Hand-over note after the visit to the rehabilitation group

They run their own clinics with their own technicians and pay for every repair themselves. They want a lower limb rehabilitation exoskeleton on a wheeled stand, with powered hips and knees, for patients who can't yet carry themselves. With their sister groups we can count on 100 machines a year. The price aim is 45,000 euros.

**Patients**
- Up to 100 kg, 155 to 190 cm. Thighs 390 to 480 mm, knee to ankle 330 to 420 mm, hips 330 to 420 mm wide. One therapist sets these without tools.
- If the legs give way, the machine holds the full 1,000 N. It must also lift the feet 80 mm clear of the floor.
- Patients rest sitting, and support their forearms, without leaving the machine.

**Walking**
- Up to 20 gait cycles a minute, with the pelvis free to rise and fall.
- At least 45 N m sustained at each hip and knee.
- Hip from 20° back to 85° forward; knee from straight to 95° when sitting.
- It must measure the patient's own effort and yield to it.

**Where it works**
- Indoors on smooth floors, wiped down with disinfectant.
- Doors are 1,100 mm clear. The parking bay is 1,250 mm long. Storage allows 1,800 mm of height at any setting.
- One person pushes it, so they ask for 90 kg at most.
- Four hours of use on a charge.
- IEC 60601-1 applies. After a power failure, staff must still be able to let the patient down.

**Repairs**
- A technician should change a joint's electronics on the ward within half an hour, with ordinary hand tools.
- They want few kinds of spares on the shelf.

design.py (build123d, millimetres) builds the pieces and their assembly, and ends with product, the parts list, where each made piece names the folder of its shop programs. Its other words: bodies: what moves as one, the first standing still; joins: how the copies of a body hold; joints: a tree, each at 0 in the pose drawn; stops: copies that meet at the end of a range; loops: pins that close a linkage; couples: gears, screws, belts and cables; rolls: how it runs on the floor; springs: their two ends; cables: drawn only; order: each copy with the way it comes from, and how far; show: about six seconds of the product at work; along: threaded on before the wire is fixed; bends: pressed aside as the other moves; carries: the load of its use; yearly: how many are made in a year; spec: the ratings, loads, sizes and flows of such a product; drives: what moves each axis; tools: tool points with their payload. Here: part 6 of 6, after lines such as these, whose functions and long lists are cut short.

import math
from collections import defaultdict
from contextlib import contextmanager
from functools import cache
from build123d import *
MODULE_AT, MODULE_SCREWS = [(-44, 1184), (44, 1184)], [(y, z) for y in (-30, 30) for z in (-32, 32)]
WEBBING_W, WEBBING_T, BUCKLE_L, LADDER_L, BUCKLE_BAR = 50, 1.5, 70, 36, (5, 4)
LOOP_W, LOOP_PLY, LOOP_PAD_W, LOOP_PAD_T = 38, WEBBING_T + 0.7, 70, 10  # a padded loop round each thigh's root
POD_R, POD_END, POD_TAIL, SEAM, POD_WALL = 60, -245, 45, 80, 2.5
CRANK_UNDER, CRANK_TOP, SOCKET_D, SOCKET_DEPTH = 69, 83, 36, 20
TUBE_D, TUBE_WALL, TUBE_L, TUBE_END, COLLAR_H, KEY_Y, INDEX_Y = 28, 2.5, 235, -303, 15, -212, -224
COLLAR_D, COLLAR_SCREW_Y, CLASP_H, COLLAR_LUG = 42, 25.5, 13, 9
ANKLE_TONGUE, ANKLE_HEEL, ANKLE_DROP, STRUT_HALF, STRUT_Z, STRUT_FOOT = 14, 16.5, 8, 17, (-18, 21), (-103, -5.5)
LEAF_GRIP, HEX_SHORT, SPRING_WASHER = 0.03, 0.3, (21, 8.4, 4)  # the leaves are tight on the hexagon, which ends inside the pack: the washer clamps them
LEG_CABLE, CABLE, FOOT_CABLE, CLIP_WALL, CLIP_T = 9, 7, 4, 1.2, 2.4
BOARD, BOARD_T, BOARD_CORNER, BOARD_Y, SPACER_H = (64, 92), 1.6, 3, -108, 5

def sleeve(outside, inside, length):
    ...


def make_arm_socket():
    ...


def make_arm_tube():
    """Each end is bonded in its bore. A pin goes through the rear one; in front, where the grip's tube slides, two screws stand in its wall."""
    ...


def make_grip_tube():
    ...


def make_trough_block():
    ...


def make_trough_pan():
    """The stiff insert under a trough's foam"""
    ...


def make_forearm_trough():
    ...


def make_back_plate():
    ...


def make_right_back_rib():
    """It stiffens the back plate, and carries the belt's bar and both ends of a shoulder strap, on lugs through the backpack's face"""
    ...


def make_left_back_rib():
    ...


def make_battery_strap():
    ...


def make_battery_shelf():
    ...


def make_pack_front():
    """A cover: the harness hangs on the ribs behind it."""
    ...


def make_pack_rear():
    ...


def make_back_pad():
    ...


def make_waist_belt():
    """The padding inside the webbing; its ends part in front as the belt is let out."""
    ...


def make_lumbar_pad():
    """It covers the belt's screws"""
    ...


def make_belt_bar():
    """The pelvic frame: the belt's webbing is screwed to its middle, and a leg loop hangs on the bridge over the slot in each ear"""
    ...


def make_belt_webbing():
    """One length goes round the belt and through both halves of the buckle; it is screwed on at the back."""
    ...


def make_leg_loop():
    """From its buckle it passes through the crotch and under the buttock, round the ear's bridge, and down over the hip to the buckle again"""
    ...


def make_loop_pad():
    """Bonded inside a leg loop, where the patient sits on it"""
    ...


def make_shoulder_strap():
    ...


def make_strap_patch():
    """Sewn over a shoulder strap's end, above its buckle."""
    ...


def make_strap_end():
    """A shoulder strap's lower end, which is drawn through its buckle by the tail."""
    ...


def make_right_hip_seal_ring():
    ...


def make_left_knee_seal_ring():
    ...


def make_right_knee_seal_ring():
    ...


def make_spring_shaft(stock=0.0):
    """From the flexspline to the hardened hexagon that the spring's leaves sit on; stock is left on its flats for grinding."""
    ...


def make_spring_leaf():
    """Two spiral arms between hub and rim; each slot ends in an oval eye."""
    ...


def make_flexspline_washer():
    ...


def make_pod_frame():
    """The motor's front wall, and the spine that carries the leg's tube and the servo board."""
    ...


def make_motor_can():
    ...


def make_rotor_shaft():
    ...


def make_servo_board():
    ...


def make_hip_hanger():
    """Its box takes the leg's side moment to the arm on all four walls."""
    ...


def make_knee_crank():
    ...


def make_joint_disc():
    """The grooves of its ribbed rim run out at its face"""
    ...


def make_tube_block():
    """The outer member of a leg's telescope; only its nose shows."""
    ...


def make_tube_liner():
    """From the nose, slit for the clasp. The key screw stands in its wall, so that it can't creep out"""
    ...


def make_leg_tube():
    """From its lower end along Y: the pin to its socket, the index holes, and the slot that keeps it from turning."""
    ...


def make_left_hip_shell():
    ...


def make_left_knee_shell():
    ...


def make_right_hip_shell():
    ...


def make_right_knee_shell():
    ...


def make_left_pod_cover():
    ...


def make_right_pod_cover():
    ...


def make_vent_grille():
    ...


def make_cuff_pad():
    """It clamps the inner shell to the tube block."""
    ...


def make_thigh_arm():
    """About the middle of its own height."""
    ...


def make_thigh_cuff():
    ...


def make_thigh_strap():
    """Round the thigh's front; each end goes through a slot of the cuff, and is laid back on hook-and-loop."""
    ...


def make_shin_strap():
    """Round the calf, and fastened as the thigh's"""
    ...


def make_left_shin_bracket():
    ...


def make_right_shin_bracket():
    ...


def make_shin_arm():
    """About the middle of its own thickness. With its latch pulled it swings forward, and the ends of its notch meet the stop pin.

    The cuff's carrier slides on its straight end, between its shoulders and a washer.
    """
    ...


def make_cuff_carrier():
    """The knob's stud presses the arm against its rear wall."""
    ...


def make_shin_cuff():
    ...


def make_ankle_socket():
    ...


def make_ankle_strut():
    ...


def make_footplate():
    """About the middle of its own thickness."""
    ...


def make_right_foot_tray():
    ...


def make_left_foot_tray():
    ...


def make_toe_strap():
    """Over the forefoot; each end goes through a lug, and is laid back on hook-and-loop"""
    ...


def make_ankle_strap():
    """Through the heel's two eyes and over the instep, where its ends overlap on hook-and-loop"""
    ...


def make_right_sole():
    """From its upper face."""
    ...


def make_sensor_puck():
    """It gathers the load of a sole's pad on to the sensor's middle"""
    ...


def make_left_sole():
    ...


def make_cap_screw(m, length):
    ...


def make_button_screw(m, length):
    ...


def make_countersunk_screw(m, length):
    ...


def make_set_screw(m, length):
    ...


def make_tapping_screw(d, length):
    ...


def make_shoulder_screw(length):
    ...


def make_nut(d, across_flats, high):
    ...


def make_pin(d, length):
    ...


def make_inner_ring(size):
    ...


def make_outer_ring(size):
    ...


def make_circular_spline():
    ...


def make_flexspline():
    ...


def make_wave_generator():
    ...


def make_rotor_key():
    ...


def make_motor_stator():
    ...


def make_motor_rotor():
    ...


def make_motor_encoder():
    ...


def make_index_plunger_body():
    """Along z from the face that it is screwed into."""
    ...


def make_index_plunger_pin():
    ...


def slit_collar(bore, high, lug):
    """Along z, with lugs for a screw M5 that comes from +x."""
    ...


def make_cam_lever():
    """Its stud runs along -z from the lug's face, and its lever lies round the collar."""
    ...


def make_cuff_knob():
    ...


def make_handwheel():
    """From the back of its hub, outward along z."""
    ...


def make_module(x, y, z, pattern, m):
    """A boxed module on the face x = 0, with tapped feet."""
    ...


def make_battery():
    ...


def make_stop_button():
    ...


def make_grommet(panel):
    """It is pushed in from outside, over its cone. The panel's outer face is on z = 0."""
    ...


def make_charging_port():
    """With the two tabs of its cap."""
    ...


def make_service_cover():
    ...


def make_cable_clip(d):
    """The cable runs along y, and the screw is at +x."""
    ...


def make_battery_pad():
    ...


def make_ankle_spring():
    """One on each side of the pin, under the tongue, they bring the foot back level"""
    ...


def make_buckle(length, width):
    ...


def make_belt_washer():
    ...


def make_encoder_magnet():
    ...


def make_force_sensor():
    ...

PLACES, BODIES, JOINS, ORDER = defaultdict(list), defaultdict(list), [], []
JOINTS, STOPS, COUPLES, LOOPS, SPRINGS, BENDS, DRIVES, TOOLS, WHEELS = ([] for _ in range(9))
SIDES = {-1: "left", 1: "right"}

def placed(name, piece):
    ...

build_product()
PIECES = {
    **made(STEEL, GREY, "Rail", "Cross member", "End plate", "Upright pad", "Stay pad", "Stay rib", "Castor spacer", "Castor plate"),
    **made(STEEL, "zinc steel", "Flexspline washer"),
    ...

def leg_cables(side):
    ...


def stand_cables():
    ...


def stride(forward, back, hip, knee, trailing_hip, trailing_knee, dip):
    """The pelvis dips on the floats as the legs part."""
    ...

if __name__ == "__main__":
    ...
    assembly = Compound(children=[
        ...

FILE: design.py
        *placed("Spring shaft", make_spring_shaft()),  # Spring shaft
        *placed("Link encoder ring", sleeve(69, 62.05, 1.7)),  # Link encoder ring
        *placed("Gear encoder ring", sleeve(47, 40.05, 1)),  # Gear encoder ring
        *placed("Flexspline", make_flexspline()),  # Flexspline
        *placed("Flexspline washer", make_flexspline_washer()),  # Flexspline washer
        *placed("Circular spline", make_circular_spline()),  # Circular spline
        *placed("Pod frame", make_pod_frame()),  # Pod frame
        *placed("Bearing 6802 outer ring", make_outer_ring("6802")),  # Bearing 6802 outer ring
        *placed("Bearing 6802 inner ring", make_inner_ring("6802")),  # Bearing 6802 inner ring
        *placed("Rotor shaft", make_rotor_shaft()),  # Rotor shaft
        *placed("Motor rotor", make_motor_rotor()),  # Motor rotor
        *placed("Encoder magnet", make_encoder_magnet()),  # Encoder magnet
        *placed("Rotor key", make_rotor_key()),  # Rotor key
        *placed("Wave generator", make_wave_generator()),  # Wave generator
        *placed("Rotor washer", sleeve(14, 4.3, 1)),  # Rotor washer
        *placed("Motor can", make_motor_can()),  # Motor can
        *placed("Motor stator", make_motor_stator()),  # Motor stator
        *placed("Wave washer", sleeve(23.5, 19, 0.5)),  # Wave washer
        *placed("Motor encoder", make_motor_encoder()),  # Motor encoder
        *placed("Cable clip", make_cable_clip(CABLE)),  # Cable clip
        *placed("Large cable clip", make_cable_clip(LEG_CABLE)),  # Large cable clip
        *placed("Small cable clip", make_cable_clip(FOOT_CABLE)),  # Small cable clip
        *placed("Pod grommet", make_grommet(POD_WALL + 0.2)),  # Pod grommet
        *placed("Tube block", make_tube_block()),  # Tube block
        *placed("Tube liner", make_tube_liner()),  # Tube liner
        *placed("Thigh arm", make_thigh_arm()),  # Thigh arm
        *placed("Board spacer", sleeve(6, 3.2, SPACER_H)),  # Board spacer
        *placed("Servo board", make_servo_board()),  # Servo board
        *placed("Left hip shell", make_left_hip_shell()),  # Left hip shell
        *placed("Cuff pad", make_cuff_pad()),  # Cuff pad
        *placed("Spring leaf", make_spring_leaf()),  # Spring leaf
        *placed("Spring washer", sleeve(*SPRING_WASHER)),  # Spring washer
        *placed("Hip hanger", make_hip_hanger()),  # Hip hanger
        *placed("Joint disc", make_joint_disc()),  # Joint disc
        *placed("Clasp collar", slit_collar(SOCKET_D, CLASP_H, COLLAR_LUG)),  # Clasp collar
        *placed("Cam lever", make_cam_lever()),  # Cam lever
        *placed("Leg tube", make_leg_tube()),  # Leg tube
        *placed("Tube collar", slit_collar(TUBE_D, COLLAR_H, COLLAR_LUG)),  # Tube collar
        *placed("Index plunger", make_index_plunger_body()),  # Index plunger
        *placed("Index pin", make_index_plunger_pin()),  # Index pin
        *placed("Left pod cover", make_left_pod_cover()),  # Left pod cover
        *placed("Vent grille", make_vent_grille()),  # Vent grille
        *placed("Thigh cuff", make_thigh_cuff()),  # Thigh cuff
        *placed("Thigh strap", make_thigh_strap()),  # Thigh strap
        *placed("Left knee seal ring", make_left_knee_seal_ring()),  # Left knee seal ring
        *placed("Left shin bracket", make_left_shin_bracket()),  # Left shin bracket
        *placed("Dowel 6x16", make_pin(6, 16)),  # Dowel 6x16
        *placed("Left knee shell", make_left_knee_shell()),  # Left knee shell
        *placed("Knee crank", make_knee_crank()),  # Knee crank
        *placed("Shin arm", make_shin_arm()),  # Shin arm
        *placed("Shin cuff", make_shin_cuff()),  # Shin cuff
        *placed("Cuff carrier", make_cuff_carrier()),  # Cuff carrier
        *placed("Cuff knob", make_cuff_knob()),  # Cuff knob
        *placed("Shin strap", make_shin_strap()),  # Shin strap
        *placed("Hinge washer", sleeve(16, 8.4, 1.6)),  # Hinge washer
        *placed("Ankle strut", make_ankle_strut()),  # Ankle strut
        *placed("Ankle spring", make_ankle_spring()),  # Ankle spring
        *placed("Ankle socket", make_ankle_socket()),  # Ankle socket
        *placed("Ankle bush", sleeve(10.03, 8.02, ANKLE_TONGUE)),  # Ankle bush
        *placed("Footplate", make_footplate()),  # Footplate
        *placed("Force sensor", make_force_sensor()),  # Force sensor
        *placed("Sensor puck", make_sensor_puck()),  # Sensor puck
        *placed("Left sole", make_left_sole()),  # Left sole
        *placed("Left foot tray", make_left_foot_tray()),  # Left foot tray
        *placed("Toe strap", make_toe_strap()),  # Toe strap
        *placed("Ankle strap", make_ankle_strap()),  # Ankle strap
        *placed("Spring pin 6x36", sleeve(6, 3.6, 36)),  # Spring pin 6x36
        *placed("Spring pin 6x45", sleeve(6, 3.6, 45)),  # Spring pin 6x45
        *placed("Arm socket", make_arm_socket()),  # Arm socket
        *placed("Arm tube", make_arm_tube()),  # Arm tube
        *placed("Trough block", make_trough_block()),  # Trough block
        *placed("Grip tube", make_grip_tube()),  # Grip tube
        *placed("Trough pan", make_trough_pan()),  # Trough pan
        *placed("Forearm trough", make_forearm_trough()),  # Forearm trough
        *placed("Right hip seal ring", make_right_hip_seal_ring()),  # Right hip seal ring
        *placed("Right hip shell", make_right_hip_shell()),  # Right hip shell
        *placed("Right pod cover", make_right_pod_cover()),  # Right pod cover
        *placed("Right knee seal ring", make_right_knee_seal_ring()),  # Right knee seal ring
        *placed("Right shin bracket", make_right_shin_bracket()),  # Right shin bracket
        *placed("Right knee shell", make_right_knee_shell()),  # Right knee shell
        *placed("Right sole", make_right_sole()),  # Right sole
        *placed("Right foot tray", make_right_foot_tray()),  # Right foot tray
        *placed("Handwheel", make_handwheel()),  # Handwheel
        *placed("Back plate", make_back_plate()),  # Back plate
        *placed("Left back rib", make_left_back_rib()),  # Left back rib
        *placed("Right back rib", make_right_back_rib()),  # Right back rib

        *placed("Battery", make_battery()),  # Battery
        *placed("Battery strap", make_battery_strap()),  # Battery strap
        *placed("Battery pad", make_battery_pad()),  # Battery pad
        *placed("Battery shelf", make_battery_shelf()),  # Battery shelf
        *placed("Power board", make_module(30, 76, 80, MODULE_SCREWS, 3)),  # Power board
        *placed("Controller", make_module(30, 76, 80, MODULE_SCREWS, 3)),  # Controller
        *placed("Pack rear", make_pack_rear()),  # Pack rear
        *placed("Stop button", make_stop_button()),  # Stop button
        *placed("Panel nut M22", make_nut(22, 27, 3)),  # Panel nut M22
        *placed("Charging port", make_charging_port()),  # Charging port
        *placed("Service cover", make_service_cover()),  # Service cover
        *placed("Pack front", make_pack_front()),  # Pack front
        *placed("Back pad", make_back_pad()),  # Back pad
        *placed("Belt buckle", make_buckle(BUCKLE_L, WEBBING_W + 9)),  # Belt buckle
        *placed("Belt webbing", make_belt_webbing()),  # Belt webbing
        *placed("Waist belt", make_waist_belt()),  # Waist belt
        *placed("Belt bar", make_belt_bar()),  # Belt bar
        *placed("Belt washer", make_belt_washer()),  # Belt washer
        *placed("Lumbar pad", make_lumbar_pad()),  # Lumbar pad
        *placed("Leg loop", make_leg_loop()),  # Leg loop
        *placed("Loop pad", make_loop_pad()),  # Loop pad
        *placed("Loop buckle", make_buckle(LADDER_L, LOOP_W + 9)),  # Loop buckle
        *placed("Shoulder strap", make_shoulder_strap()),  # Shoulder strap
        *placed("Strap patch", make_strap_patch()),  # Strap patch
        *placed("Strap end", make_strap_end()),  # Strap end
        *placed("Strap washer", sleeve(15, 5.3, 1.2)),  # Strap washer
        *placed("Strap buckle", make_buckle(LADDER_L, 58)),  # Strap buckle
        *placed("Button screw M2.5x8", make_button_screw(2.5, 8)),  # Button screw M2.5x8
        *placed("Button screw M3x8", make_button_screw(3, 8)),  # Button screw M3x8
        *placed("Button screw M3x12", make_button_screw(3, 12)),  # Button screw M3x12
        *placed("Button screw M4x8", make_button_screw(4, 8)),  # Button screw M4x8
        *placed("Button screw M4x10", make_button_screw(4, 10)),  # Button screw M4x10
        *placed("Button screw M4x16", make_button_screw(4, 16)),  # Button screw M4x16
        *placed("Button screw M5x6", make_button_screw(5, 6)),  # Button screw M5x6
        *placed("Button screw M5x8", make_button_screw(5, 8)),  # Button screw M5x8
        *placed("Button screw M5x10", make_button_screw(5, 10)),  # Button screw M5x10
        *placed("Button screw M5x12", make_button_screw(5, 12)),  # Button screw M5x12
        *placed("Button screw M5x16", make_button_screw(5, 16)),  # Button screw M5x16
        *placed("Button screw M5x20", make_button_screw(5, 20)),  # Button screw M5x20
        *placed("Button screw M5x25", make_button_screw(5, 25)),  # Button screw M5x25
        *placed("Button screw M6x10", make_button_screw(6, 10)),  # Button screw M6x10
        *placed("Button screw M6x20", make_button_screw(6, 20)),  # Button screw M6x20
        *placed("Button screw M8x16", make_button_screw(8, 16)),  # Button screw M8x16
        *placed("Cap screw M2.5x6", make_cap_screw(2.5, 6)),  # Cap screw M2.5x6
        *placed("Cap screw M3x10", make_cap_screw(3, 10)),  # Cap screw M3x10
        *placed("Cap screw M3x12", make_cap_screw(3, 12)),  # Cap screw M3x12
        *placed("Cap screw M3x16", make_cap_screw(3, 16)),  # Cap screw M3x16
        *placed("Cap screw M4x8", make_cap_screw(4, 8)),  # Cap screw M4x8
        *placed("Cap screw M4x10", make_cap_screw(4, 10)),  # Cap screw M4x10
        *placed("Cap screw M4x16", make_cap_screw(4, 16)),  # Cap screw M4x16
        *placed("Cap screw M5x10", make_cap_screw(5, 10)),  # Cap screw M5x10
        *placed("Cap screw M5x14", make_cap_screw(5, 14)),  # Cap screw M5x14
        *placed("Cap screw M5x16", make_cap_screw(5, 16)),  # Cap screw M5x16
        *placed("Cap screw M5x18", make_cap_screw(5, 18)),  # Cap screw M5x18
        *placed("Cap screw M5x20", make_cap_screw(5, 20)),  # Cap screw M5x20
        *placed("Cap screw M5x55", make_cap_screw(5, 55)),  # Cap screw M5x55
        *placed("Cap screw M5x70", make_cap_screw(5, 70)),  # Cap screw M5x70
        *placed("Cap screw M6x20", make_cap_screw(6, 20)),  # Cap screw M6x20
        *placed("Cap screw M6x25", make_cap_screw(6, 25)),  # Cap screw M6x25
        *placed("Cap screw M6x35", make_cap_screw(6, 35)),  # Cap screw M6x35
        *placed("Cap screw M6x45", make_cap_screw(6, 45)),  # Cap screw M6x45
        *placed("Cap screw M6x80", make_cap_screw(6, 80)),  # Cap screw M6x80
        *placed("Cap screw M8x20", make_cap_screw(8, 20)),  # Cap screw M8x20
        *placed("Cap screw M8x25", make_cap_screw(8, 25)),  # Cap screw M8x25
        *placed("Cap screw M8x30", make_cap_screw(8, 30)),  # Cap screw M8x30
        *placed("Cap screw M8x45", make_cap_screw(8, 45)),  # Cap screw M8x45
        *placed("Countersunk screw M3x8", make_countersunk_screw(3, 8)),  # Countersunk screw M3x8
        *placed("Countersunk screw M4x10", make_countersunk_screw(4, 10)),  # Countersunk screw M4x10
        *placed("Countersunk screw M4x12", make_countersunk_screw(4, 12)),  # Countersunk screw M4x12
        *placed("Countersunk screw M4x16", make_countersunk_screw(4, 16)),  # Countersunk screw M4x16
        *placed("Countersunk screw M5x10", make_countersunk_screw(5, 10)),  # Countersunk screw M5x10
        *placed("Countersunk screw M5x12", make_countersunk_screw(5, 12)),  # Countersunk screw M5x12
        *placed("Countersunk screw M5x16", make_countersunk_screw(5, 16)),  # Countersunk screw M5x16
        *placed("Countersunk screw M5x20", make_countersunk_screw(5, 20)),  # Countersunk screw M5x20
        *placed("Countersunk screw M6x20", make_countersunk_screw(6, 20)),  # Countersunk screw M6x20
        *placed("Countersunk screw M6x25", make_countersunk_screw(6, 25)),  # Countersunk screw M6x25
        *placed("Set screw M5x6", make_set_screw(5, 6)),  # Set screw M5x6
        *placed("Set screw M5x8", make_set_screw(5, 8)),  # Set screw M5x8
        *placed("Set screw M5x10", make_set_screw(5, 10)),  # Set screw M5x10
        *placed("Set screw M6x6", make_set_screw(6, 6)),  # Set screw M6x6
        *placed("Set screw M6x35", make_set_screw(6, 35)),  # Set screw M6x35
        *placed("Set screw M8x12", make_set_screw(8, 12)),  # Set screw M8x12
        *placed("Shoulder screw 8x20", make_shoulder_screw(20)),  # Shoulder screw 8x20
        *placed("Shoulder screw 8x30", make_shoulder_screw(30)),  # Shoulder screw 8x30
        *placed("Shoulder screw 8x35", make_shoulder_screw(35)),  # Shoulder screw 8x35
        *placed("Shoulder screw 8x45", make_shoulder_screw(45)),  # Shoulder screw 8x45
        *placed("Tapping screw 2.9x9.5", make_tapping_screw(2.9, 9.5)),  # Tapping screw 2.9x9.5
    ])

product = {
    "name": "Lower limb rehabilitation exoskeleton on a wheeled stand",
    "yearly": 100,
    "pieces": PIECES,
    "bodies": {"frame": BODIES["frame"], **BODIES},
    "joins": JOINS,
    "joints": JOINTS,
    "stops": STOPS,
    "loops": LOOPS,
    "couples": COUPLES,
    "springs": SPRINGS,
    "bends": BENDS,
    "drives": DRIVES,
    "tools": TOOLS,
    "rolls": {"along": [-1, 0, 0], "wheels": WHEELS},
    # Rails. The battery gives 21.6 V (18 to 25.2) and 70 A, 120 A for 5 s, through its fuse to the power board, by a lead of 10 mm2; the charging port takes 25.2 V, 5 A.
    #   Drive rail, 18 to 25.2 V, up to 60 A with all four joints at their rating, and held by the controller to 120 A, 60 A a leg: behind the power board's two contactors, whose coils run through the two contacts of the stop button.
    #   Logic rail, 12 V, 3 A: from the power board to the controller, the screen and the charge display; it stays on at a stop.
    #   The two power buttons, on the backpack and on the stand, lie in series in the power board's enable loop, 5 mA from the battery, and switch both rails.
    #   Each servo board makes its own 5 V and 3.3 V, 0.5 A, for its encoders and sensors.
    # Legs. A cable of 9 (2 x 4 mm2 and CAN; 30 A, 60 A peak; slow fuse 35 A) runs from the power board to an XT60 on each hip's servo board, and a cable of 7
    #   (2 x 1.5 mm2 and CAN; 15 A, 36 A peak; slow fuse 20 A on that board) from its second XT60 to the knee's. In the pods their ends are stripped (supply: lines of 4; bus: lines of 2).
    #   Each board drives its motor (15 A, 36 A peak in the phases; lead of 5 with 3 x 1.5 mm2), and reads the winding's thermistor (lead of 1.5), the motor encoder and the ring reader (leads of 2).
    #   The knee's board reads the foot's two force sensors by a cable of 4, whose plug holds the bus's end resistor; a clip for 4 grips it at each end, and it leaves the pod by a grommet.
    #   Each sensor bears 1000 N, and the whole load of its sole pad. There are no brakes and no fans:
    #   at a stop the contactors lay the brake resistor across the drive rail, the legs sink against it through the bridges' diodes, and the patient sits in the harness.
    # Lift. A cable of 7 (2 x 1.5 mm2, fused 20 A; a pair each for 12 V, CAN and the enable loop) runs from the power board, in a loop in the rear column, to the lift driver, which feeds the
    #   gear motor (11 A, 15 A peak; cable of 5) and reads its encoder, and on inputs 1 to 4 four switches (cables of 3): one at each end, one that sees the folded seat, and one that ends
    #   the way down while the seat is raised. The controller stops the lift when the soles take load. Without power, the key under the rear box winds it down.
    #   Cables of 4 run up the uprights: one with 12 V and CAN to the screen, and one of 10 x 0.14 mm2 to the button box, where it parts into leads of 2. The up and down buttons
    #   go to the driver's inputs 5 and 6, and move the lift only while they are held; the power button's pair and the charge display's 12 V pass its through terminals, and the display is on the CAN bus.
    # Each cable is one line for all its cores; the plugs, the ties behind the grommets and the chain that guides the lift's loop are not drawn
    "cables": [*stand_cables(), *leg_cables(-1), *leg_cables(1)],
    "order": ORDER,
    "show": [{"move": {"lift": 60}, "seconds": 1}, {"move": {"lift": 15}, "seconds": 0.8},
             *[stride(*legs, *angles) for legs in (("left", "right"), ("right", "left"), ("left", "right")) for angles in ((32, 62, 0, 4, 0), (28, 8, -9, 4, 25))],
             {"move": {"lift": 0, "left float": 0, **{f"{label} {name}": 0 for label in SIDES.values() for name in ("hip", "knee", "ankle")}}, "seconds": 1}],
    "carries": [{"on": ["Leg loop-1", "Leg loop-2"], "newtons": 1000}],  # the patient, sitting in the harness
    "spec": {"grams": 90000,
             "volts": 21.6, "run_hours": 4},
}
